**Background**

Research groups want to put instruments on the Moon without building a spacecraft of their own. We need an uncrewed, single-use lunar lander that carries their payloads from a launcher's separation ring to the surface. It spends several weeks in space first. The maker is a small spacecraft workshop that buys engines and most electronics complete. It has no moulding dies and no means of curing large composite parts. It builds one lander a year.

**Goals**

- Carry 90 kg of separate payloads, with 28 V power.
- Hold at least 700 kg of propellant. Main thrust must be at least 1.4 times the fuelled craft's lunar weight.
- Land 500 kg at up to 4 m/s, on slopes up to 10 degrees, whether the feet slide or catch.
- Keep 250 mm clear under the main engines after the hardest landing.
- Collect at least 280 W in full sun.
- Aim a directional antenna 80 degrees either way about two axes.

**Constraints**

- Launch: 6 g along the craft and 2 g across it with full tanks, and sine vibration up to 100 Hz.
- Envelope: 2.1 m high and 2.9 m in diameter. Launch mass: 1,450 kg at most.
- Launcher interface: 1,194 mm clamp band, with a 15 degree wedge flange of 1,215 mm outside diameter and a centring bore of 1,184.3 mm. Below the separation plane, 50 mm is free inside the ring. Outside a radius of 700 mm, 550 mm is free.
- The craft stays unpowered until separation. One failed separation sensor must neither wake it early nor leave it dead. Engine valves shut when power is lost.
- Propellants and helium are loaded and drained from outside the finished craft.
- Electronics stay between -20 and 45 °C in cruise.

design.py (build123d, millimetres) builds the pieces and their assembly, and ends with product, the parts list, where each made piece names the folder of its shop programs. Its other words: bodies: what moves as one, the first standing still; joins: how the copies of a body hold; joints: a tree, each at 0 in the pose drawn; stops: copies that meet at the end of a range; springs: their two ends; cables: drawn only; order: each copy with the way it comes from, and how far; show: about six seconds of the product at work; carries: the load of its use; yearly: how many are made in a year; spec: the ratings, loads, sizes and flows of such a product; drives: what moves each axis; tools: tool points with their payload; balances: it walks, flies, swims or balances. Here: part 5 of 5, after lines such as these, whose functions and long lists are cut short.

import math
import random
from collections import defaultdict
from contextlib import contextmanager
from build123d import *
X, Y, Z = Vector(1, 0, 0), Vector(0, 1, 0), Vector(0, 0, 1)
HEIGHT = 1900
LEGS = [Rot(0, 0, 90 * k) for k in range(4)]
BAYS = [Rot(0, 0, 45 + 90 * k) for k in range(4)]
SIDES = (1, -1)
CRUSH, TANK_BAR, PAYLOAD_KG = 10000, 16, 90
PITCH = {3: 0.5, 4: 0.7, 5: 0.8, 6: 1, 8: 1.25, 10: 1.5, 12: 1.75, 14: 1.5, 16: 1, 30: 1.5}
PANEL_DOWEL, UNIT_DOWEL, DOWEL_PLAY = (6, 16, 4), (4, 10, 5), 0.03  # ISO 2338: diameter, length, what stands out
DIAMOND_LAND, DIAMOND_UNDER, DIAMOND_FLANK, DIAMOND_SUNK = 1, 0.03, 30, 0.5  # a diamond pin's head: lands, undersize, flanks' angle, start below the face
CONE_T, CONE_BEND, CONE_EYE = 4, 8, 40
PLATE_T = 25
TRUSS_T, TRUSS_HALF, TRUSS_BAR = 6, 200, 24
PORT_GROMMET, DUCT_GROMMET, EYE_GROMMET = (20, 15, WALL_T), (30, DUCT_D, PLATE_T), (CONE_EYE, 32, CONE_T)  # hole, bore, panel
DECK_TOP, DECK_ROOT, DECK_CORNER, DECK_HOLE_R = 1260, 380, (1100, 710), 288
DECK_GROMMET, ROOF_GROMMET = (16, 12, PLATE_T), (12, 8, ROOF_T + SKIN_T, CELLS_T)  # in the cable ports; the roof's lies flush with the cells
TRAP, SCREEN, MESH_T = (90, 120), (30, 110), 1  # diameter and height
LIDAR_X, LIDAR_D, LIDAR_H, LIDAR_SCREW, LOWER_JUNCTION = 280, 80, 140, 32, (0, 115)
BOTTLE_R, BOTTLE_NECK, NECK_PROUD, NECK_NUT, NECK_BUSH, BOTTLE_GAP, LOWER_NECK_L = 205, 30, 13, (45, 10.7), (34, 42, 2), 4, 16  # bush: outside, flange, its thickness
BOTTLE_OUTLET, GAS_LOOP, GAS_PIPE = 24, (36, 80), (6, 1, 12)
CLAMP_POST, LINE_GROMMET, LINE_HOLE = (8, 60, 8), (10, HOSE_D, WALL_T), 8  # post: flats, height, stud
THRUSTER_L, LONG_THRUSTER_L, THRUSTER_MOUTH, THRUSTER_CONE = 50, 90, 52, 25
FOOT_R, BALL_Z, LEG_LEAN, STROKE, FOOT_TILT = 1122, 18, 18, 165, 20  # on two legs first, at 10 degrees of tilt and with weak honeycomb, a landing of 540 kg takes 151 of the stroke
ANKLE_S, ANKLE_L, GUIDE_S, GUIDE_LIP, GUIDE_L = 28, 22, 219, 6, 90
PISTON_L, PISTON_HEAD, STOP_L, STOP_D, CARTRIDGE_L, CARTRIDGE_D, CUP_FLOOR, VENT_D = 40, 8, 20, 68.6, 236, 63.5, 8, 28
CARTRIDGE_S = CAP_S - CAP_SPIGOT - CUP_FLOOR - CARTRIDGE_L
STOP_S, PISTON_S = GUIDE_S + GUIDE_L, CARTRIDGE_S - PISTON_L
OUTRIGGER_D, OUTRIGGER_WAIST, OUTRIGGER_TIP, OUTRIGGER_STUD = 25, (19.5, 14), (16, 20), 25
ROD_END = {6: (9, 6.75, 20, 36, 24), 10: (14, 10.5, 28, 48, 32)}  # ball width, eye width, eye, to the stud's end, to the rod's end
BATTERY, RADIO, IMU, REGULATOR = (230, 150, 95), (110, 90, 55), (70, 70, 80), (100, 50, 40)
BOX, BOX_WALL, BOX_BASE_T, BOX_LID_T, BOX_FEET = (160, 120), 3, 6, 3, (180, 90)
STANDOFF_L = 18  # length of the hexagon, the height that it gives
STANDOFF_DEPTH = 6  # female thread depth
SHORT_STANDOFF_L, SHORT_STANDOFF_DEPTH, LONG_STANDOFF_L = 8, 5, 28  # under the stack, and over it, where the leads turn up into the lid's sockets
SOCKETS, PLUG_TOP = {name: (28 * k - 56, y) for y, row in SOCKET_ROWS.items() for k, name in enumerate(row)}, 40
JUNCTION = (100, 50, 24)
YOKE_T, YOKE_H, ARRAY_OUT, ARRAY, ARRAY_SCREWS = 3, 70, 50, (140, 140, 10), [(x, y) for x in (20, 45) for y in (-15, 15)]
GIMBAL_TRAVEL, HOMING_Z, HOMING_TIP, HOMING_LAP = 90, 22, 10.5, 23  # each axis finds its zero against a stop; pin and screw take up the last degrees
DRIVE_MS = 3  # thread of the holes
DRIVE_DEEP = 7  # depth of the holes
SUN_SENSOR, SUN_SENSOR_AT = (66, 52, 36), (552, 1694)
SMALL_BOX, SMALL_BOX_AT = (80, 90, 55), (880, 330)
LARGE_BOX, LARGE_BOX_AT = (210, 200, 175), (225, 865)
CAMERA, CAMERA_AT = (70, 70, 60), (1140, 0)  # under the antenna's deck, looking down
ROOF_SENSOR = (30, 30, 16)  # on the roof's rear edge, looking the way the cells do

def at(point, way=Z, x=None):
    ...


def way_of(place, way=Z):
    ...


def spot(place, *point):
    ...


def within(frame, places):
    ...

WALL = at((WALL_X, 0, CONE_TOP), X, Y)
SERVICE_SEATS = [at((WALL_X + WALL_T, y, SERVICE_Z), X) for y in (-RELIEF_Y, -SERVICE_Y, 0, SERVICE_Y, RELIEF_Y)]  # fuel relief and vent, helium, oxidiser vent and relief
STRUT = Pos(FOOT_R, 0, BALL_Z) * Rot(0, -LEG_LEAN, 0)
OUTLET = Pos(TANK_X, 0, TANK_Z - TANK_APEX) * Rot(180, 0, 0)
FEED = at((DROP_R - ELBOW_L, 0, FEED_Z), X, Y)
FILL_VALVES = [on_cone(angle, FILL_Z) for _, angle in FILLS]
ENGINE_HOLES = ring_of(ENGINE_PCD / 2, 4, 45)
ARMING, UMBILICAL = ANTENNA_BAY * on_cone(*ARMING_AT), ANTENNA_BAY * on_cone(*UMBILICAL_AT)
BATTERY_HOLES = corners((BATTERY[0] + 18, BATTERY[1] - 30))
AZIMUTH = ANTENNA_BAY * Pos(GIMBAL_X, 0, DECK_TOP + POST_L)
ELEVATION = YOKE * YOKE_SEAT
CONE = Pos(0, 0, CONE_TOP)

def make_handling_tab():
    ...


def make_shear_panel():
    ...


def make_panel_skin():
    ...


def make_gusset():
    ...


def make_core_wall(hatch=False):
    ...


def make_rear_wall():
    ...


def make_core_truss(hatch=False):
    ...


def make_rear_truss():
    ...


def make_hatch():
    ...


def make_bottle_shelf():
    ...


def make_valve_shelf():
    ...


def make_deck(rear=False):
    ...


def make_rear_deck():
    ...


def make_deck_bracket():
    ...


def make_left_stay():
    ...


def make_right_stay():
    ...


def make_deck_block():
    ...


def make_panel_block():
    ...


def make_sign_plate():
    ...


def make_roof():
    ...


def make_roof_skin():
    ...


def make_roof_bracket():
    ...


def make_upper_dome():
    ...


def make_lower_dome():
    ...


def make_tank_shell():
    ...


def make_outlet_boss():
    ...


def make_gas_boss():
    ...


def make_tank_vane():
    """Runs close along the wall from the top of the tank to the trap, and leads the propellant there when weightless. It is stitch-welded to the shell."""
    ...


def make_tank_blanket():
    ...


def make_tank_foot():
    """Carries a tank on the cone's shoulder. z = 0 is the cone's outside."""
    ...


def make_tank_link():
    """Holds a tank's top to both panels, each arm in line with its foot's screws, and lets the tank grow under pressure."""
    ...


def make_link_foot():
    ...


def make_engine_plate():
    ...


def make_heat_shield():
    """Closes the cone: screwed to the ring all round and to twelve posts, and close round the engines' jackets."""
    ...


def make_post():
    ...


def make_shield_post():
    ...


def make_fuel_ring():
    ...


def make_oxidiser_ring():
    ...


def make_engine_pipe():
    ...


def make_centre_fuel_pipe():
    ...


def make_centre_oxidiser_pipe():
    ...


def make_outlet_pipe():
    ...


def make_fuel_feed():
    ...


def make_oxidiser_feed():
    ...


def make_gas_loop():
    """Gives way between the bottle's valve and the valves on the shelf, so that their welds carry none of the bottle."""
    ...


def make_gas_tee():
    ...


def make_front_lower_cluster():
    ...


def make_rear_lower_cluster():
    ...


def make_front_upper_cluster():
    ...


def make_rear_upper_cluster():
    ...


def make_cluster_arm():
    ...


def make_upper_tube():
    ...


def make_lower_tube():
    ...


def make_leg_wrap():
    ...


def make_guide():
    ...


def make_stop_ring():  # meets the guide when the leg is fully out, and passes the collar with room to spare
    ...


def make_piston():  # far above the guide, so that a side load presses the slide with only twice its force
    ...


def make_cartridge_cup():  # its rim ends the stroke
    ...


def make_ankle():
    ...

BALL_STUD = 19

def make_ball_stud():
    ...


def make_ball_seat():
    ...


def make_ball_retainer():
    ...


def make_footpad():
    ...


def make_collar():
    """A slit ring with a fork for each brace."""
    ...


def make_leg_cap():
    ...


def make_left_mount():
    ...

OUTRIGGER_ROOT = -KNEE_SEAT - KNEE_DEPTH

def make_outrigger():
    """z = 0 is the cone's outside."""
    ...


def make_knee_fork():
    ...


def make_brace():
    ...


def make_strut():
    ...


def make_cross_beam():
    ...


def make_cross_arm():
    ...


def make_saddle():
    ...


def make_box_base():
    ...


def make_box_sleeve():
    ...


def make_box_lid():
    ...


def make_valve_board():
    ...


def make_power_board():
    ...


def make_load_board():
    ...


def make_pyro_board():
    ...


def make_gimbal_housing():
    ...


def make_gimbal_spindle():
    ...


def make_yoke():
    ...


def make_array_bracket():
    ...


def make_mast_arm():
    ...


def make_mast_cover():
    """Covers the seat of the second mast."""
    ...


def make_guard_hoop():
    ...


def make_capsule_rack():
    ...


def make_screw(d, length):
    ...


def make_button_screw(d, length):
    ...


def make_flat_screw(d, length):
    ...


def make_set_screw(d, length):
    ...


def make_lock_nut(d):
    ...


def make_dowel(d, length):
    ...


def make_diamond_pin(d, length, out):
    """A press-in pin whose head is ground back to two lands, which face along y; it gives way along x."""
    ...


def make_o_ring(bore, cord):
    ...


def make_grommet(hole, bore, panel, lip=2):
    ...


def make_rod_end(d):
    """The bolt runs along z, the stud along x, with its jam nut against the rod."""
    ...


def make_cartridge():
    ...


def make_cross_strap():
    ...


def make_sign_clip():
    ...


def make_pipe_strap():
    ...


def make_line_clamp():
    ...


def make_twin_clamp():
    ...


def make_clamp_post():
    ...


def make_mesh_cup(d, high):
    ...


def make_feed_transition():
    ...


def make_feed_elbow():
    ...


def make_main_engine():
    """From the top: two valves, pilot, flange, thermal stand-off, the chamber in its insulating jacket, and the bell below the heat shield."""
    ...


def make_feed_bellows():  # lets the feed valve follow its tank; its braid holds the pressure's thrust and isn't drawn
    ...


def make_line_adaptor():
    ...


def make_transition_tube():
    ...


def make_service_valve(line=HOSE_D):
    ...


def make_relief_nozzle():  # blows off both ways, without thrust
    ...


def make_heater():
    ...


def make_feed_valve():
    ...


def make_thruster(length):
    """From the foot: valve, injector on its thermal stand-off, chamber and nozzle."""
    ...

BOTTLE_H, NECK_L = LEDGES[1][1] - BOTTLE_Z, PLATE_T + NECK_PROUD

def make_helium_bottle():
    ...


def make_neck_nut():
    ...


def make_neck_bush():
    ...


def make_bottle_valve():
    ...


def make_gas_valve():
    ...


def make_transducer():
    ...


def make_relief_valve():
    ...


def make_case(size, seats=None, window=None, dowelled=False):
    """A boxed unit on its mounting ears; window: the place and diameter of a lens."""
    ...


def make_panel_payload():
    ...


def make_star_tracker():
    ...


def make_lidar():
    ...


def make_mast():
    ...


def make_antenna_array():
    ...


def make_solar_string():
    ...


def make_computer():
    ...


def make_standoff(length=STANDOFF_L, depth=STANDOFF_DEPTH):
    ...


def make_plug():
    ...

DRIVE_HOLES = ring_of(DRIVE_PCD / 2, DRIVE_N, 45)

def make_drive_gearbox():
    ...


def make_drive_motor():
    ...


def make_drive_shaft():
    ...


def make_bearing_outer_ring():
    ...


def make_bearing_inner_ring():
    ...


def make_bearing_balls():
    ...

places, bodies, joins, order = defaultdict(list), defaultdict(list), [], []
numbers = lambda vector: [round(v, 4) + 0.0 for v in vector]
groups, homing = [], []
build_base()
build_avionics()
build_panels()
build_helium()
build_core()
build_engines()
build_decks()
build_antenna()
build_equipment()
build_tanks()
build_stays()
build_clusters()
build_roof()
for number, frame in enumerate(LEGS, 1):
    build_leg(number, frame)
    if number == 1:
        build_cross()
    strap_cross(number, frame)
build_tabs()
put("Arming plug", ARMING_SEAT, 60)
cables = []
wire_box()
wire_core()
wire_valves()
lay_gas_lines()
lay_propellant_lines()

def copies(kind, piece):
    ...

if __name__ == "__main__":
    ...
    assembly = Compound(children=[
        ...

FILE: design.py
        *copies("Outrigger", make_outrigger()),  # Outrigger
        *copies("Knee fork", make_knee_fork()),  # Knee fork
        *copies("Left mount", make_left_mount()),  # Left mount
        *copies("Box base", make_box_base()),  # Box base
        *copies("Short standoff", make_standoff(SHORT_STANDOFF_L, SHORT_STANDOFF_DEPTH)),  # Short standoff
        *copies("Standoff", make_standoff()),  # Standoff
        *copies("Long standoff", make_standoff(LONG_STANDOFF_L)),  # Long standoff
        *copies("Power board", make_power_board()),  # Power board
        *copies("Load board", make_load_board()),  # Load board
        *copies("Valve board", make_valve_board()),  # Valve board
        *copies("Pyro board", make_pyro_board()),  # Pyro board
        *copies("Flight computer", make_computer()),  # Flight computer
        *copies("Box sleeve", make_box_sleeve()),  # Box sleeve
        *copies("Box lid", make_box_lid()),  # Box lid
        *copies("Battery", make_case(BATTERY, BATTERY_HOLES)),  # Battery
        *copies("Transponder", make_case(RADIO)),  # Transponder
        *copies("Inertial unit", make_case(IMU, dowelled=True)),  # Inertial unit
        *copies("Charge regulator", make_case(REGULATOR)),  # Charge regulator
        *copies("Plug", make_plug()),  # Plug
        *copies("Shear panel", make_shear_panel()),  # Shear panel
        *copies("Panel skin", make_panel_skin()),  # Panel skin
        *copies("Gusset", make_gusset()),  # Gusset
        *copies("Bottle shelf", make_bottle_shelf()),  # Bottle shelf
        *copies("Helium bottle", make_helium_bottle()),  # Helium bottle
        *copies("Neck bush", make_neck_bush()),  # Neck bush
        *copies("Neck nut", make_neck_nut()),  # Neck nut
        *copies("Valve shelf", make_valve_shelf()),  # Valve shelf
        *copies("Duct grommet", make_grommet(*DUCT_GROMMET)),  # Duct grommet
        *copies("Bottle valve", make_bottle_valve()),  # Bottle valve
        *copies("Gas loop", make_gas_loop()),  # Gas loop
        *copies("Gas control valve", make_gas_valve()),  # Gas control valve
        *copies("Gas latch valve", make_gas_valve()),  # Gas latch valve
        *copies("Gas pyro valve", make_gas_valve()),  # Gas pyro valve
        *copies("Gas tee", make_gas_tee()),  # Gas tee
        *copies("Transducer", make_transducer()),  # Transducer
        *copies("Relief valve", make_relief_valve()),  # Relief valve
        *copies("Junction box", make_case(JUNCTION)),  # Junction box
        *copies("Clamp post", make_clamp_post()),  # Clamp post
        *copies("Twin clamp", make_twin_clamp()),  # Twin clamp
        *copies("Line clamp", make_line_clamp()),  # Line clamp
        *copies("Core wall", make_core_wall()),  # Core wall
        *copies("Port grommet", make_grommet(*PORT_GROMMET)),  # Port grommet
        *copies("Line grommet", make_grommet(*LINE_GROMMET)),  # Line grommet
        *copies("Deck grommet", make_grommet(*DECK_GROMMET)),  # Deck grommet
        *copies("Roof grommet", make_grommet(*ROOF_GROMMET)),  # Roof grommet
        *copies("Core truss", make_core_truss()),  # Core truss
        *copies("Rear wall", make_rear_wall()),  # Rear wall
        *copies("Rear truss", make_rear_truss()),  # Rear truss
        *copies("Vent valve", make_service_valve()),  # Vent valve
        *copies("Charging valve", make_service_valve(GAS_PIPE[0])),  # Charging valve
        *copies("Relief nozzle", make_relief_nozzle()),  # Relief nozzle
        *copies("Hatch", make_hatch()),  # Hatch
        *copies("Engine plate", make_engine_plate()),  # Engine plate
        *copies("Main engine", make_main_engine()),  # Main engine
        *copies("Heater", make_heater()),  # Heater
        *copies("Oxidiser ring", make_oxidiser_ring()),  # Oxidiser ring
        *copies("Fuel ring", make_fuel_ring()),  # Fuel ring
        *copies("Pipe strap", make_pipe_strap()),  # Pipe strap
        *copies("Lidar", make_lidar()),  # Lidar
        *copies("Post", make_post()),  # Post
        *copies("Shield post", make_shield_post()),  # Shield post
        *copies("Engine pipe", make_engine_pipe()),  # Engine pipe
        *copies("Centre oxidiser pipe", make_centre_oxidiser_pipe()),  # Centre oxidiser pipe
        *copies("Centre fuel pipe", make_centre_fuel_pipe()),  # Centre fuel pipe
        *copies("Feed bellows", make_feed_bellows()),  # Feed bellows
        *copies("Fuel feed", make_fuel_feed()),  # Fuel feed
        *copies("Feed valve", make_feed_valve()),  # Feed valve
        *copies("Oxidiser feed", make_oxidiser_feed()),  # Oxidiser feed
        *copies("Feed elbow", make_feed_elbow()),  # Feed elbow
        *copies("Feed transition", make_feed_transition()),  # Feed transition
        *copies("Outlet pipe", make_outlet_pipe()),  # Outlet pipe
        *copies("Tank foot", make_tank_foot()),  # Tank foot
        *copies("Deck bracket", make_deck_bracket()),  # Deck bracket
        *copies("Rear deck", make_rear_deck()),  # Rear deck
        *copies("Deck", make_deck()),  # Deck
        *copies("Gimbal housing", make_gimbal_housing()),  # Gimbal housing
        *copies("Gearbox", make_drive_gearbox()),  # Gearbox
        *copies("Motor", make_drive_motor()),  # Motor
        *copies("Motor shaft", make_drive_shaft()),  # Motor shaft
        *copies("Bearing outer ring", make_bearing_outer_ring()),  # Bearing outer ring
        *copies("Bearing inner ring", make_bearing_inner_ring()),  # Bearing inner ring
        *copies("Bearing balls", make_bearing_balls()),  # Bearing balls
        *copies("Gimbal spindle", make_gimbal_spindle()),  # Gimbal spindle
        *copies("Yoke", make_yoke()),  # Yoke
        *copies("Array bracket", make_array_bracket()),  # Array bracket
        *copies("Antenna array", make_antenna_array()),  # Antenna array
        *copies("Camera", make_case(CAMERA, window=(Pos(0, 0, CAMERA[2]), 50))),  # Camera
        *copies("Sun sensor", make_case(SUN_SENSOR, window=(at((SUN_SENSOR[0] / 2 - 12, -SUN_SENSOR[1] / 2, 26), -Y), 8))),  # Sun sensor
        *copies("Panel payload", make_panel_payload()),  # Panel payload
        *copies("Guard hoop", make_guard_hoop()),  # Guard hoop
        *copies("Capsule rack", make_capsule_rack()),  # Capsule rack
        *copies("Small payload", make_case(SMALL_BOX)),  # Small payload
        *copies("Large payload", make_case(LARGE_BOX)),  # Large payload
        *copies("Star tracker", make_star_tracker()),  # Star tracker
        *copies("Mast arm", make_mast_arm()),  # Mast arm
        *copies("Mast cover", make_mast_cover()),  # Mast cover
        *copies("Mast", make_mast()),  # Mast
        *copies("Lower dome", make_lower_dome()),  # Lower dome
        *copies("Outlet boss", make_outlet_boss()),  # Outlet boss
        *copies("Outlet screen", make_mesh_cup(*SCREEN)),  # Outlet screen
        *copies("Tank trap", make_mesh_cup(*TRAP)),  # Tank trap
        *copies("Tank vane", make_tank_vane()),  # Tank vane
        *copies("Tank shell", make_tank_shell()),  # Tank shell
        *copies("Upper dome", make_upper_dome()),  # Upper dome
        *copies("Gas boss", make_gas_boss()),  # Gas boss
        *copies("Tank blanket", make_tank_blanket()),  # Tank blanket
        *copies("Transition tube", make_transition_tube()),  # Transition tube
        *copies("Tank link", make_tank_link()),  # Tank link
        *copies("Link foot", make_link_foot()),  # Link foot
        *copies("Panel block", make_panel_block()),  # Panel block
        *copies("Right stay", make_right_stay()),  # Right stay
        *copies("Deck block", make_deck_block()),  # Deck block
        *copies("Left stay", make_left_stay()),  # Left stay
        *copies("Sign clip", make_sign_clip()),  # Sign clip
        *copies("Sign plate", make_sign_plate()),  # Sign plate
        *copies("Front lower cluster", make_front_lower_cluster()),  # Front lower cluster
        *copies("Line adaptor", make_line_adaptor()),  # Line adaptor
        *copies("Thruster", make_thruster(THRUSTER_L)),  # Thruster
        *copies("Long thruster", make_thruster(LONG_THRUSTER_L)),  # Long thruster
        *copies("Rear lower cluster", make_rear_lower_cluster()),  # Rear lower cluster
        *copies("Front upper cluster", make_front_upper_cluster()),  # Front upper cluster
        *copies("Cluster arm", make_cluster_arm()),  # Cluster arm
        *copies("Rear upper cluster", make_rear_upper_cluster()),  # Rear upper cluster
        *copies("Heat shield", make_heat_shield()),  # Heat shield
        *copies("Roof bracket", make_roof_bracket()),  # Roof bracket
        *copies("Roof", make_roof()),  # Roof
        *copies("Roof skin", make_roof_skin()),  # Roof skin
        *copies("Solar string", make_solar_string()),  # Solar string
        *copies("Roof sun sensor", make_case(ROOF_SENSOR, window=(at((0, ROOF_SENSOR[1] / 2, ROOF_SENSOR[2] / 2), Y), 8))),  # Roof sun sensor
        *copies("Footpad", make_footpad()),  # Footpad
        *copies("Ball seat", make_ball_seat()),  # Ball seat
        *copies("Ball stud", make_ball_stud()),  # Ball stud
        *copies("Ball retainer", make_ball_retainer()),  # Ball retainer
        *copies("Ankle", make_ankle()),  # Ankle
        *copies("Lower tube", make_lower_tube()),  # Lower tube
        *copies("Guide", make_guide()),  # Guide
        *copies("Stop ring", make_stop_ring()),  # Stop ring
        *copies("Piston", make_piston()),  # Piston
        *copies("Upper tube", make_upper_tube()),  # Upper tube
        *copies("Collar", make_collar()),  # Collar
        *copies("Crush cartridge", make_cartridge()),  # Crush cartridge
        *copies("Cartridge cup", make_cartridge_cup()),  # Cartridge cup
        *copies("Leg cap", make_leg_cap()),  # Leg cap
        *copies("Strut", make_strut()),  # Strut
        *copies("Rod end M6", make_rod_end(6)),  # Rod end M6
        *copies("Brace", make_brace()),  # Brace
        *copies("Rod end M10", make_rod_end(10)),  # Rod end M10
        *copies("Leg wrap", make_leg_wrap()),  # Leg wrap
        *copies("Cross beam", make_cross_beam()),  # Cross beam
        *copies("Cross arm", make_cross_arm()),  # Cross arm
        *copies("Saddle", make_saddle()),  # Saddle
        *copies("Cross strap", make_cross_strap()),  # Cross strap
        *copies("Handling tab", make_handling_tab()),  # Handling tab
        *copies("Arming plug", make_plug()),  # Arming plug
        *copies("Button screw M4x12", make_button_screw(4, 12)),  # Button screw M4x12
        *copies("Diamond pin 4x10", make_diamond_pin(*UNIT_DOWEL)),  # Diamond pin 4x10
        *copies("Diamond pin 6x16", make_diamond_pin(*PANEL_DOWEL)),  # Diamond pin 6x16
        *copies("Dowel 4x10", make_dowel(4, 10)),  # Dowel 4x10
        *copies("Dowel 6x16", make_dowel(6, 16)),  # Dowel 6x16
        *copies("Flat screw M4x12", make_flat_screw(4, 12)),  # Flat screw M4x12
        *copies("Lock nut M4", make_lock_nut(4)),  # Lock nut M4
        *copies("Lock nut M5", make_lock_nut(5)),  # Lock nut M5
        *copies("Lock nut M10", make_lock_nut(10)),  # Lock nut M10
        *copies("Lock nut M12", make_lock_nut(12)),  # Lock nut M12
        *copies("O-ring 4x1", make_o_ring(4, 1)),  # O-ring 4x1
        *copies("O-ring 9x1.5", make_o_ring(9, 1.5)),  # O-ring 9x1.5
        *copies("O-ring 11x1.5", make_o_ring(11, 1.5)),  # O-ring 11x1.5
        *copies("O-ring 14x2", make_o_ring(14, 2)),  # O-ring 14x2
        *copies("O-ring 29x2", make_o_ring(29, 2)),  # O-ring 29x2
        *copies("Screw M3x8", make_screw(3, 8)),  # Screw M3x8
        *copies("Screw M3x10", make_screw(3, 10)),  # Screw M3x10
        *copies("Screw M4x10", make_screw(4, 10)),  # Screw M4x10
        *copies("Screw M5x10", make_screw(5, 10)),  # Screw M5x10
        *copies("Screw M5x12", make_screw(5, 12)),  # Screw M5x12
        *copies("Screw M5x16", make_screw(5, 16)),  # Screw M5x16
        *copies("Screw M5x20", make_screw(5, 20)),  # Screw M5x20
        *copies("Screw M5x35", make_screw(5, 35)),  # Screw M5x35
        *copies("Screw M6x12", make_screw(6, 12)),  # Screw M6x12
        *copies("Screw M6x16", make_screw(6, 16)),  # Screw M6x16
        *copies("Screw M6x20", make_screw(6, 20)),  # Screw M6x20
        *copies("Screw M8x20", make_screw(8, 20)),  # Screw M8x20
        *copies("Screw M10x30", make_screw(10, 30)),  # Screw M10x30
        *copies("Screw M10x35", make_screw(10, 35)),  # Screw M10x35
        *copies("Screw M10x55", make_screw(10, 55)),  # Screw M10x55
        *copies("Set screw M4x6", make_set_screw(4, 6)),  # Set screw M4x6
        *copies("Set screw M5x16", make_set_screw(5, 16)),  # Set screw M5x16
        *copies("Set screw M5x25", make_set_screw(5, 25)),  # Set screw M5x25
        *copies("Set screw M5x30", make_set_screw(5, 30)),  # Set screw M5x30
        *copies("Set screw M6x10", make_set_screw(6, 10)),  # Set screw M6x10
    ])

# ---------------------------------------------------------------- product

ALLOY, STRONG_ALLOY, SHEET = "aluminium 6061-T6", "aluminium 7075-T6", "aluminium 5052-H32"
TITANIUM, STAINLESS, STEEL, BRONZE = "titanium grade 2", "stainless steel 316", "alloy steel 42CrMo4", "phosphor bronze"
# The structure is the radiator. Anodised in its own colour, it takes in 0.35 of the sunlight and radiates 0.8 of what a black face would: with the roof
# to the sun the craft settles near 5 C. The avionics stand on thermal compound, and the cone's top, which leads their 70 W to its wall, runs at about 30 C
MADE = {
    (ALLOY, "anodised aluminium"): ["Launcher ring", "Knee socket", "Knee rib", "Knee web", "Tank rib", "Shear panel", "Deck", "Rear deck", "Roof", "Box sleeve"],
    (SHEET, "anodised aluminium"): ["Cone", "Panel skin", "Gusset", "Core wall", "Rear wall", "Hatch", "Roof skin"],
    (ALLOY, "aluminium"): ["Handling tab", "Core truss", "Rear truss", "Bottle shelf", "Valve shelf", "Left stay", "Right stay", "Deck block", "Panel block",
                           "Roof bracket", "Engine plate", "Post", "Front lower cluster", "Rear lower cluster", "Front upper cluster", "Rear upper cluster",
                           "Upper tube", "Lower tube", "Guide", "Stop ring", "Piston", "Cartridge cup", "Ankle", "Ball retainer", "Leg cap", "Left mount", "Right mount",
                           "Brace", "Strut", "Cross beam", "Cross arm", "Saddle", "Box base", "Box lid", "Gimbal housing", "Gimbal spindle", "Mast arm", "Mast cover",
                           "Guard hoop", "Tank link", "Link foot", "Shield post"],
    (STRONG_ALLOY, "aluminium"): ["Footpad", "Collar", "Knee fork"],
    (SHEET, "aluminium"): ["Deck bracket", "Sign plate", "Cluster arm", "Yoke", "Array bracket"],
    (ALLOY, "black paint"): ["Tank foot"],
    (TITANIUM, "titanium"): ["Upper dome", "Lower dome", "Tank shell", "Outlet boss", "Outlet pipe", "Gas boss", "Tank vane", "Heat shield"],
    (STEEL, "nickel"): ["Ball stud", "Outrigger"],
    (STAINLESS, "stainless steel"): ["Gas loop", "Fuel ring", "Oxidiser ring", "Engine pipe", "Centre fuel pipe", "Centre oxidiser pipe", "Fuel feed",
                                     "Oxidiser feed", "Gas tee"],
    (BRONZE, "bronze"): ["Ball seat"],
    ("fabric", "gold"): ["Tank blanket", "Leg wrap"],  # layers of aluminised polyimide film, gold as bought
    ("FR4", "green plastic"): ["Valve board", "Power board", "Load board", "Pyro board"],
    ("PA12", "light grey plastic"): ["Capsule rack"],
}
STANDARDS = {"Screw": "ISO4762", "Button screw": "ISO7380", "Flat screw": "ISO10642", "Set screw": "ISO4026", "Lock nut": "ISO10511", "Dowel": "ISO2338"}


def thread(male, d, start, end, x=0, y=0):
    return {"male": male, "d": d, "pitch": PITCH[d], "from": [round(x, 3), round(y, 3), start], "to": [round(x, 3), round(y, 3), end]}


def bought(name, material, finish, grams, *threads):
    return {"bought": name, "material": material, "finish": finish, "grams": grams, **({"threads": list(threads)} if threads else {})}


def rod_end(d, rating, grams):
    stud = {"male": True, "d": d, "pitch": PITCH[d], "from": [ROD_END[d][4], 0, 0], "to": [ROD_END[d][3], 0, 0]}
    return bought(f"rod end M{d}, male, bore {d}, {rating} kN, with jam nut", "zinc steel", "zinc steel", grams, stud)


pieces = {kind: {"folder": kind.lower().replace(" ", "_"), "material": material, "finish": finish} for (material, finish), kinds in MADE.items() for kind in kinds}
pieces |= {kind: {"bought": f"{STANDARDS[family]} {size}"} for kind in places for family, _, size in [kind.rpartition(" ")] if family in STANDARDS}
MOTOR, BEARING = "planetary gear motor 36 mm, 24 V, 60 rpm, 3 N m, encoder", "thin section bearing 30 x 42 x 7, radial, 2.9 kN"
pieces |= {f"O-ring {bore}x{cord}": bought(f"O-ring {bore} x {cord}, perfluoroelastomer FFKM, for hydrazine fuels and nitrogen tetroxide", "rubber FFKM", "black rubber",
                                            round(0.005 * (bore + cord) * cord**2, 2)) for bore, cord in ((4, 1), (9, 1.5), (11, 1.5), (14, 2))}
THRUSTER = "bipropellant thruster 45 N, coated niobium, with keying pin, injector, thermal stand-off, normally closed twin-seat valve 28 V 0.5 A, valve heater and thermostat"
SERVICE = "fill and drain valve with cap, M16 x 1 bulkhead"
pieces |= {
    "O-ring 29x2": {"bought": "ORING 29x2"},
    "Clinch nut": {"bought": "CLINCH M5"},
    **{f"Diamond pin {d}x{length}": bought(f"diamond locating pin, press-in shank {d} r6, {length} long, head {d - DIAMOND_UNDER:g} x {out + DIAMOND_SUNK:g} with lands of {DIAMOND_LAND}, hardened",
                                           "steel", "ground steel", grams) for (d, length, out), grams in ((UNIT_DOWEL, 0.8), (PANEL_DOWEL, 3.1))},
    "Rod end M6": rod_end(6, 6, 20),
    "Rod end M10": rod_end(10, 14, 65),
    "Crush cartridge": bought(f"crush cartridge, wound aluminium honeycomb, 63.5 x 53.5 x {CARTRIDGE_L}, pre-crushed, {CRUSH // 1000} kN", "aluminium honeycomb", "aluminium", 66),
    "Cross strap": bought("hook-and-loop strap 40 wide", "fabric", "black fabric", 15) | {"flexible": True},
    "Sign clip": bought("P-clip 14 mm, band 12 wide, M4", "aluminium", "aluminium", 4),
    "Port grommet": bought("snap-in grommet, 20 mm hole, bore 15, 2 mm panel", "TPE", "black rubber", 1.5),
    "Duct grommet": bought("snap-in sleeve grommet, 30 mm hole, bore 24, 25 mm panel", "TPE", "black rubber", 8),
    "Eye grommet": bought("snap-in grommet, 40 mm hole, bore 32, 4 mm panel", "TPE", "black rubber", 5),
    "Deck grommet": bought("snap-in sleeve grommet, 16 mm hole, bore 12, 25 mm panel", "TPE", "black rubber", 3),
    "Roof grommet": bought("snap-in sleeve grommet, 12 mm hole, bore 8, 31 mm panel", "TPE", "black rubber", 2.5),
    "Line grommet": bought("snap-in grommet, 10 mm hole, bore 5, 2 mm panel", "TPE", "black rubber", 0.4),
    "Feed grommet": bought("snap-in grommet, 16 mm hole, bore 12, 4 mm panel", "TPE", "black rubber", 1.2),
    "Line clamp": bought("cushioned P-clamp for 5 mm tube, band 12 wide, M5", STAINLESS, "stainless steel", 4),
    "Twin clamp": bought("cushioned twin clamp for two 5 mm tubes, 16 apart, M5", "aluminium", "aluminium", 5),
    "Clamp post": bought("male-female hexagon standoff M5 x 60 + 8, 8 across flats, stainless", STAINLESS, "stainless steel", 25,
                         thread(True, 5, 0, -CLAMP_POST[2]), thread(False, 5, CLAMP_POST[1], CLAMP_POST[1] - 10)),
    "Pipe strap": bought("one-hole pipe strap 20 mm, M5", STAINLESS, "stainless steel", 9),
    "Main engine": bought("bipropellant engine 667 N, coated niobium chamber in an insulating jacket, with injector, thermal stand-off, two normally closed valves 28 V 1 A "
                          "with 8 mm weld stubs, valve heater and thermostat", "coated niobium, with valves of stainless steel", "blackened steel", 2400,
                          *[thread(False, 6, 0, -8, h.position.X, h.position.Y) for h in ENGINE_HOLES]),
    "Heater": bought("polyimide foil heater 28 V 15 W, 120 x 60, with thermostat and thermal fuse", "polyimide", "#c87820 plastic", 20),
    "Feed bellows": bought("braided metal bellows, 25 bar, 12 mm weld ends, 40 long, 2 mm sideways", STAINLESS, "stainless steel", 25),
    "Feed elbow": bought("butt-weld elbow, 90 degrees, for 12 mm tube, 17 from centre to end", STAINLESS, "stainless steel", 25),
    "Feed transition": bought("transition joint, titanium to stainless steel, for 12 mm tube, 25 long, 25 bar", TITANIUM, "titanium", 5.5),
    # The trap keeps 0.7 l at the outlet against the thrusters' 0.05 m/s2, and vents when the main engines run; the finer screen within it passes no gas
    "Tank trap": bought("filter cup of sintered titanium mesh, 90 x 120, 400 um, to weld on", TITANIUM, "titanium", 90),
    "Outlet screen": bought("filter cup of sintered titanium mesh, 30 x 110, 25 um, to weld on", TITANIUM, "titanium", 30),
    "Line adaptor": bought("straight adaptor M8 with face seal, to a 5 mm weld stub, 25 bar", STAINLESS, "stainless steel", 12, thread(True, 8, 0, -7)),
    "Transition tube": bought("transition joint, titanium to stainless steel, for 5 mm tube, 50 long, 25 bar", TITANIUM, "titanium", 2.5),
    **{kind: bought(f"{SERVICE}, {use}", STAINLESS, "stainless steel", 70, thread(True, 16, 0, -10)) for kind, use in
       (("Fuel fill valve", "5 mm weld stub, 25 bar, coupling keyed for fuel"), ("Oxidiser fill valve", "5 mm weld stub, 25 bar, coupling keyed for oxidiser"),
        ("Vent valve", "5 mm weld stub, 25 bar, vent coupling"), ("Charging valve", "6 x 1 weld stub, 310 bar, helium coupling"))},

    "Relief nozzle": bought("vent tee without thrust, M16 x 1 bulkhead, 5 mm weld stub, 4 mm bore", STAINLESS, "stainless steel", 55, thread(True, 16, 0, -10)),
    "Separation switch": bought("separation switch, sealed plunger, normally closed, 28 V 4 A, M10", STAINLESS, "stainless steel", 40, thread(True, 10, 0, -7)),
    "Feed valve": bought("pyrotechnic isolation valve with a stub for the fill line, 25 bar, 28 V 3.5 A initiator, 12 mm weld stubs", STAINLESS, "stainless steel", 170),
    "Thruster": bought(f"{THRUSTER}, {THRUSTER_L} long", "coated niobium, with a valve of stainless steel", "blackened steel", 150),
    "Long thruster": bought(f"{THRUSTER}, {LONG_THRUSTER_L} long", "coated niobium, with a valve of stainless steel", "blackened steel", 230),
    "Helium bottle": bought("helium bottle, carbon-wrapped titanium, 55 l, 310 bar, M12 port in an M30 x 1.5 mounting neck", "carbon composite", "black plastic", 14000,
                            thread(False, 12, BOTTLE_H + NECK_L, BOTTLE_H + NECK_L - 14), thread(True, BOTTLE_NECK, BOTTLE_H + PLATE_T - 4, BOTTLE_H + NECK_L)),
    "Neck nut": bought("self-locking slotted nut M30 x 1.5, 45 x 10.7", "zinc steel", "zinc steel", 55, thread(False, BOTTLE_NECK, 0, NECK_NUT[1])),
    "Neck bush": bought("flanged plain bush 30 x 34 x 9, PTFE-lined", BRONZE, "bronze", 24),
    "Bottle valve": bought("pyrotechnic helium valve with filter and a 6 x 1 stub for the charging line, 310 bar, 28 V 3.5 A initiator, two outlets", STAINLESS, "stainless steel", 370, thread(True, 12, 0, -12)),
    "Gas control valve": bought("solenoid helium control valve, normally closed, 0.6 mm orifice, 310 bar, 28 V 1 A", STAINLESS, "stainless steel", 450),
    "Gas latch valve": bought("latching helium shut-off valve, 310 bar, opening and closing coils 28 V 1 A", STAINLESS, "stainless steel", 450),
    "Gas pyro valve": bought("pyrotechnic pressurant valve with check valve, 28 V 3.5 A initiator", STAINLESS, "stainless steel", 400),
    "Transducer": bought("pressure transducer 0 to 25 bar, M10, 28 V", STAINLESS, "stainless steel", 80, thread(True, 10, 0, -7)),
    # It passes three times what a control valve that sticks open lets in; the tanks yield at 30 bar
    "Relief valve": bought("relief valve behind a burst disc, opens at 20 bar, 4 mm bore, M10, swivel outlet with a 5 mm weld stub", STAINLESS, "stainless steel", 110, thread(True, 10, 0, -7)),
    "Charge regulator": bought("solar charge regulator for a 28 V lithium-ion battery, 34 V 10 A in", "aluminium", "black paint", 300),
    "Junction box": bought("harness junction box, 64 ways, 5 A", "aluminium", "aluminium", 200),
    "Battery": bought("lithium-ion battery 28 V 840 Wh with protection, thermistor, heater and thermostat", "aluminium", "black paint", 6500),
    "Transponder": bought("X-band transponder 28 V 35 W", "aluminium", "black paint", 1200),
    "Inertial unit": bought("inertial measurement unit 28 V 12 W", "aluminium", "black paint", 750),
    "Lidar": bought("Doppler lidar head 28 V 30 W", "aluminium", "black paint", 1400, *[thread(False, 5, 0, -10, y=side * LIDAR_SCREW) for side in SIDES]),
    "Camera": bought("terrain navigation camera 28 V 10 W", "aluminium", "white paint", 500),
    "Panel payload": bought("payload instrument in a standard enclosure, 28 V 5 W, RS-422", "aluminium", "white paint", 1500),
    "Sun sensor": bought("sun sensor 28 V 0.3 W", "aluminium", "white paint", 150),
    "Roof sun sensor": bought("miniature sun sensor 28 V 0.1 W", "aluminium", "white paint", 35),
    "Star tracker": bought("star tracker with baffle, 28 V 2 W", "aluminium", "dark grey paint", 400),
    "Small payload": bought("radiation monitor 28 V 1 W, RS-422", "aluminium", "white paint", 600),
    "Large payload": bought("neutron spectrometer 28 V 4 W, RS-422", "aluminium", "dark grey paint", 4000),
    "Mast": bought("X-band low-gain antenna in its radome, M5 foot", "PTFE", "white plastic", 150, thread(False, 5, 0, 12)),
    "Antenna array": bought("X-band patch array antenna 140 x 140", "aluminium", "white paint", 300, *[thread(False, 4, 0, 8, *p) for p in ARRAY_SCREWS]),
    "Solar string": bought("string of triple-junction solar cells with cover glass, 34 V 0.95 A", "glass", "#141c3c plastic", 150),
    "Flight computer": bought("radiation-tolerant single-board computer 120 x 90, 28 V 8 W", "FR4", "green plastic", 90),
    **{kind: bought(f"male-female hexagon standoff M3 x {length} + 6, 5.5 across flats, brass", "brass", "brass", grams,
                    thread(True, 3, -0.75, -6), thread(False, 3, length, length - depth)) for kind, length, depth, grams in
       (("Short standoff", SHORT_STANDOFF_L, SHORT_STANDOFF_DEPTH, 1.8), ("Standoff", STANDOFF_L, STANDOFF_DEPTH, 4), ("Long standoff", LONG_STANDOFF_L, STANDOFF_DEPTH, 6.2))},
    "Socket": bought("circular panel socket M16 x 1, keyed, 24 contacts, 5 A", "brass", "nickel", 12, thread(True, 16, 0, 11.5)),
    "Plug": bought("circular cable plug M16 x 1, keyed, 24 contacts, 5 A, with cable clamp", "brass", "nickel", 24, thread(False, 16, 4.5, 11.5)),
    "Arming plug": bought("arming plug M16 x 1, keyed, bridged contacts, 5 A", "brass", "red paint", 24, thread(False, 16, 4.5, 11.5)),
    "Gearbox": bought(MOTOR, "steel and zinc", "steel", 181.7, *[thread(False, DRIVE_MS, 0, -DRIVE_DEEP, h.position.X, h.position.Y) for h in DRIVE_HOLES]),
    "Motor": bought(MOTOR, "zinc steel", "grey zinc steel", 227),
    "Motor shaft": bought(MOTOR, "steel C45", "steel", 11),
    "Bearing outer ring": bought(BEARING, "bearing steel", "ground steel", 12),
    "Bearing inner ring": bought(BEARING, "bearing steel", "ground steel", 10.2),
    "Bearing balls": bought(BEARING, "steel balls in a brass cage", "brass", 2.8),
}
for kind, threads in {
    "Outrigger": [thread(True, 12, OUTRIGGER_ROOT - 3, OUTRIGGER_ROOT - OUTRIGGER_STUD)],
    "Cone": [{"male": False, "d": 16, "pitch": PITCH[16], "from": numbers(seat.position), "to": numbers(spot(seat, 0, 0, -CONE_T))}
             for seat in within(CONE, [ARMING, UMBILICAL, *FILL_VALVES])],
    "Rear truss": [thread(False, 16, 0, TRUSS_T, seat.position.X, seat.position.Y) for seat in within(WALL, SERVICE_SEATS)],
    "Ball stud": [thread(True, 12, ANKLE_S + 3, ANKLE_S + BALL_STUD)],
    "Box lid": [thread(False, 16, 0, BOX_LID_T, *p) for p in SOCKETS.values()],
    "Ankle": [thread(False, 12, 0, ANKLE_L)],
}.items():
    pieces[kind]["threads"] = threads

joints, stops, springs = [], [], []
for n, leg in enumerate(LEGS, 1):
    along = lambda s: numbers(spot(leg * STRUT, 0, 0, s))
    joints += [{"name": f"stroke {n}", "type": "slide", "on": "frame", "moves": f"leg {n}", "at": along(PISTON_S), "axis": numbers(way_of(leg * STRUT)), "range": [0, STROKE]},
               {"name": f"ankle {n}", "type": "ball", "on": f"leg {n}", "moves": f"foot {n}", "at": along(0), "axis": [0, 0, 1], "range": [-FOOT_TILT, FOOT_TILT],
                "holds_by": [f"O-ring 29x2-{n}", f"Ball stud-{n}"], "after": {f"stroke {n}": 60}}]
    stops += [{"joint": f"stroke {n}", "at": 0, "between": [f"Stop ring-{n}", f"Guide-{n}"]},
              {"joint": f"stroke {n}", "at": STROKE, "between": [f"Piston-{n}", f"Cartridge cup-{n}"]}]
    # The cartridge is crushed once at an even force and doesn't spring back
    springs.append({"copy": f"Crush cartridge-{n}", "from": ["frame", along(CARTRIDGE_S + CARTRIDGE_L)], "to": [f"leg {n}", along(CARTRIDGE_S)]})
GIMBAL = (("azimuth", "frame", "yoke", AZIMUTH), ("elevation", "yoke", "array", ELEVATION))
joints += [{"name": name, "type": "hinge", "on": on, "moves": moves, "at": numbers(frame.position), "axis": numbers(way_of(frame)), "range": [-GIMBAL_TRAVEL, GIMBAL_TRAVEL]}
           for name, on, moves, frame in GIMBAL]
stops += [{"joint": name, "at": side * GIMBAL_TRAVEL, "between": [pin, stop]} for (name, *_), (pin, *screws) in zip(GIMBAL, homing) for side, stop in zip(SIDES, screws)]
DECKS = ["Rear deck-1", "Rear deck-2", "Deck-1", "Deck-2"]

product = {
    "name": "Lunar lander",
    "yearly": 1,
    "pieces": pieces,
    "bodies": {"frame": ["Cone-1"], **bodies},
    "joins": joins,
    "joints": joints,
    "stops": stops,
    "springs": springs,
    "drives": [{"joint": name, "by": [f"Motor-{n}", f"Motor shaft-{n}"], "rated": 3, "peak": 6, "speed": 270} for n, (name, *_) in enumerate(GIMBAL, 1)],
    "tools": [{"on": deck, "at": numbers(spot(bay, 950, 0, DECK_TOP)), "payload_kg": PAYLOAD_KG / len(BAYS)} for deck, bay in zip(DECKS, BAYS)],
    "balances": True,
    "cables": cables,
    "order": order,
    "show": [{"move": {"stroke 1": 95, "stroke 4": 95, "ankle 1.tilt": 12, "ankle 4.lean": 12}, "seconds": 1},
             {"move": {"stroke 2": 95, "stroke 3": 95, "ankle 2.lean": -12, "ankle 3.tilt": -12}, "seconds": 1},
             {"move": {"ankle 1.tilt": 0, "ankle 4.lean": 0, "ankle 2.lean": 0, "ankle 3.tilt": 0}, "seconds": 1},
             {"move": {"azimuth": 80, "elevation": 50}, "seconds": 1.5},
             {"move": {"azimuth": -60, "elevation": -60}, "seconds": 1.5}],
    "carries": [{"on": DECKS, "newtons": round(9.81 * PAYLOAD_KG)}],
    # The dry mass is added up from the pieces that fly: 1310 kg at launch, less 800 kg of propellant and 90 kg of payload
    "spec": {"size": [None, None, HEIGHT], "grams": 420000, "volts": 28,
             "loads": [{"in": f"Tank shell-{n}", "bar": TANK_BAR} for n in range(1, 5)],
             "flows": [{"of": "fuel", "bar": TANK_BAR, "in": numbers(spot(BAYS[0] * OUTLET, 0, 0, 0)), "out": numbers(spot(BAYS[0] * FEED, 0, 0, -5)), "bore": 6}]},
}
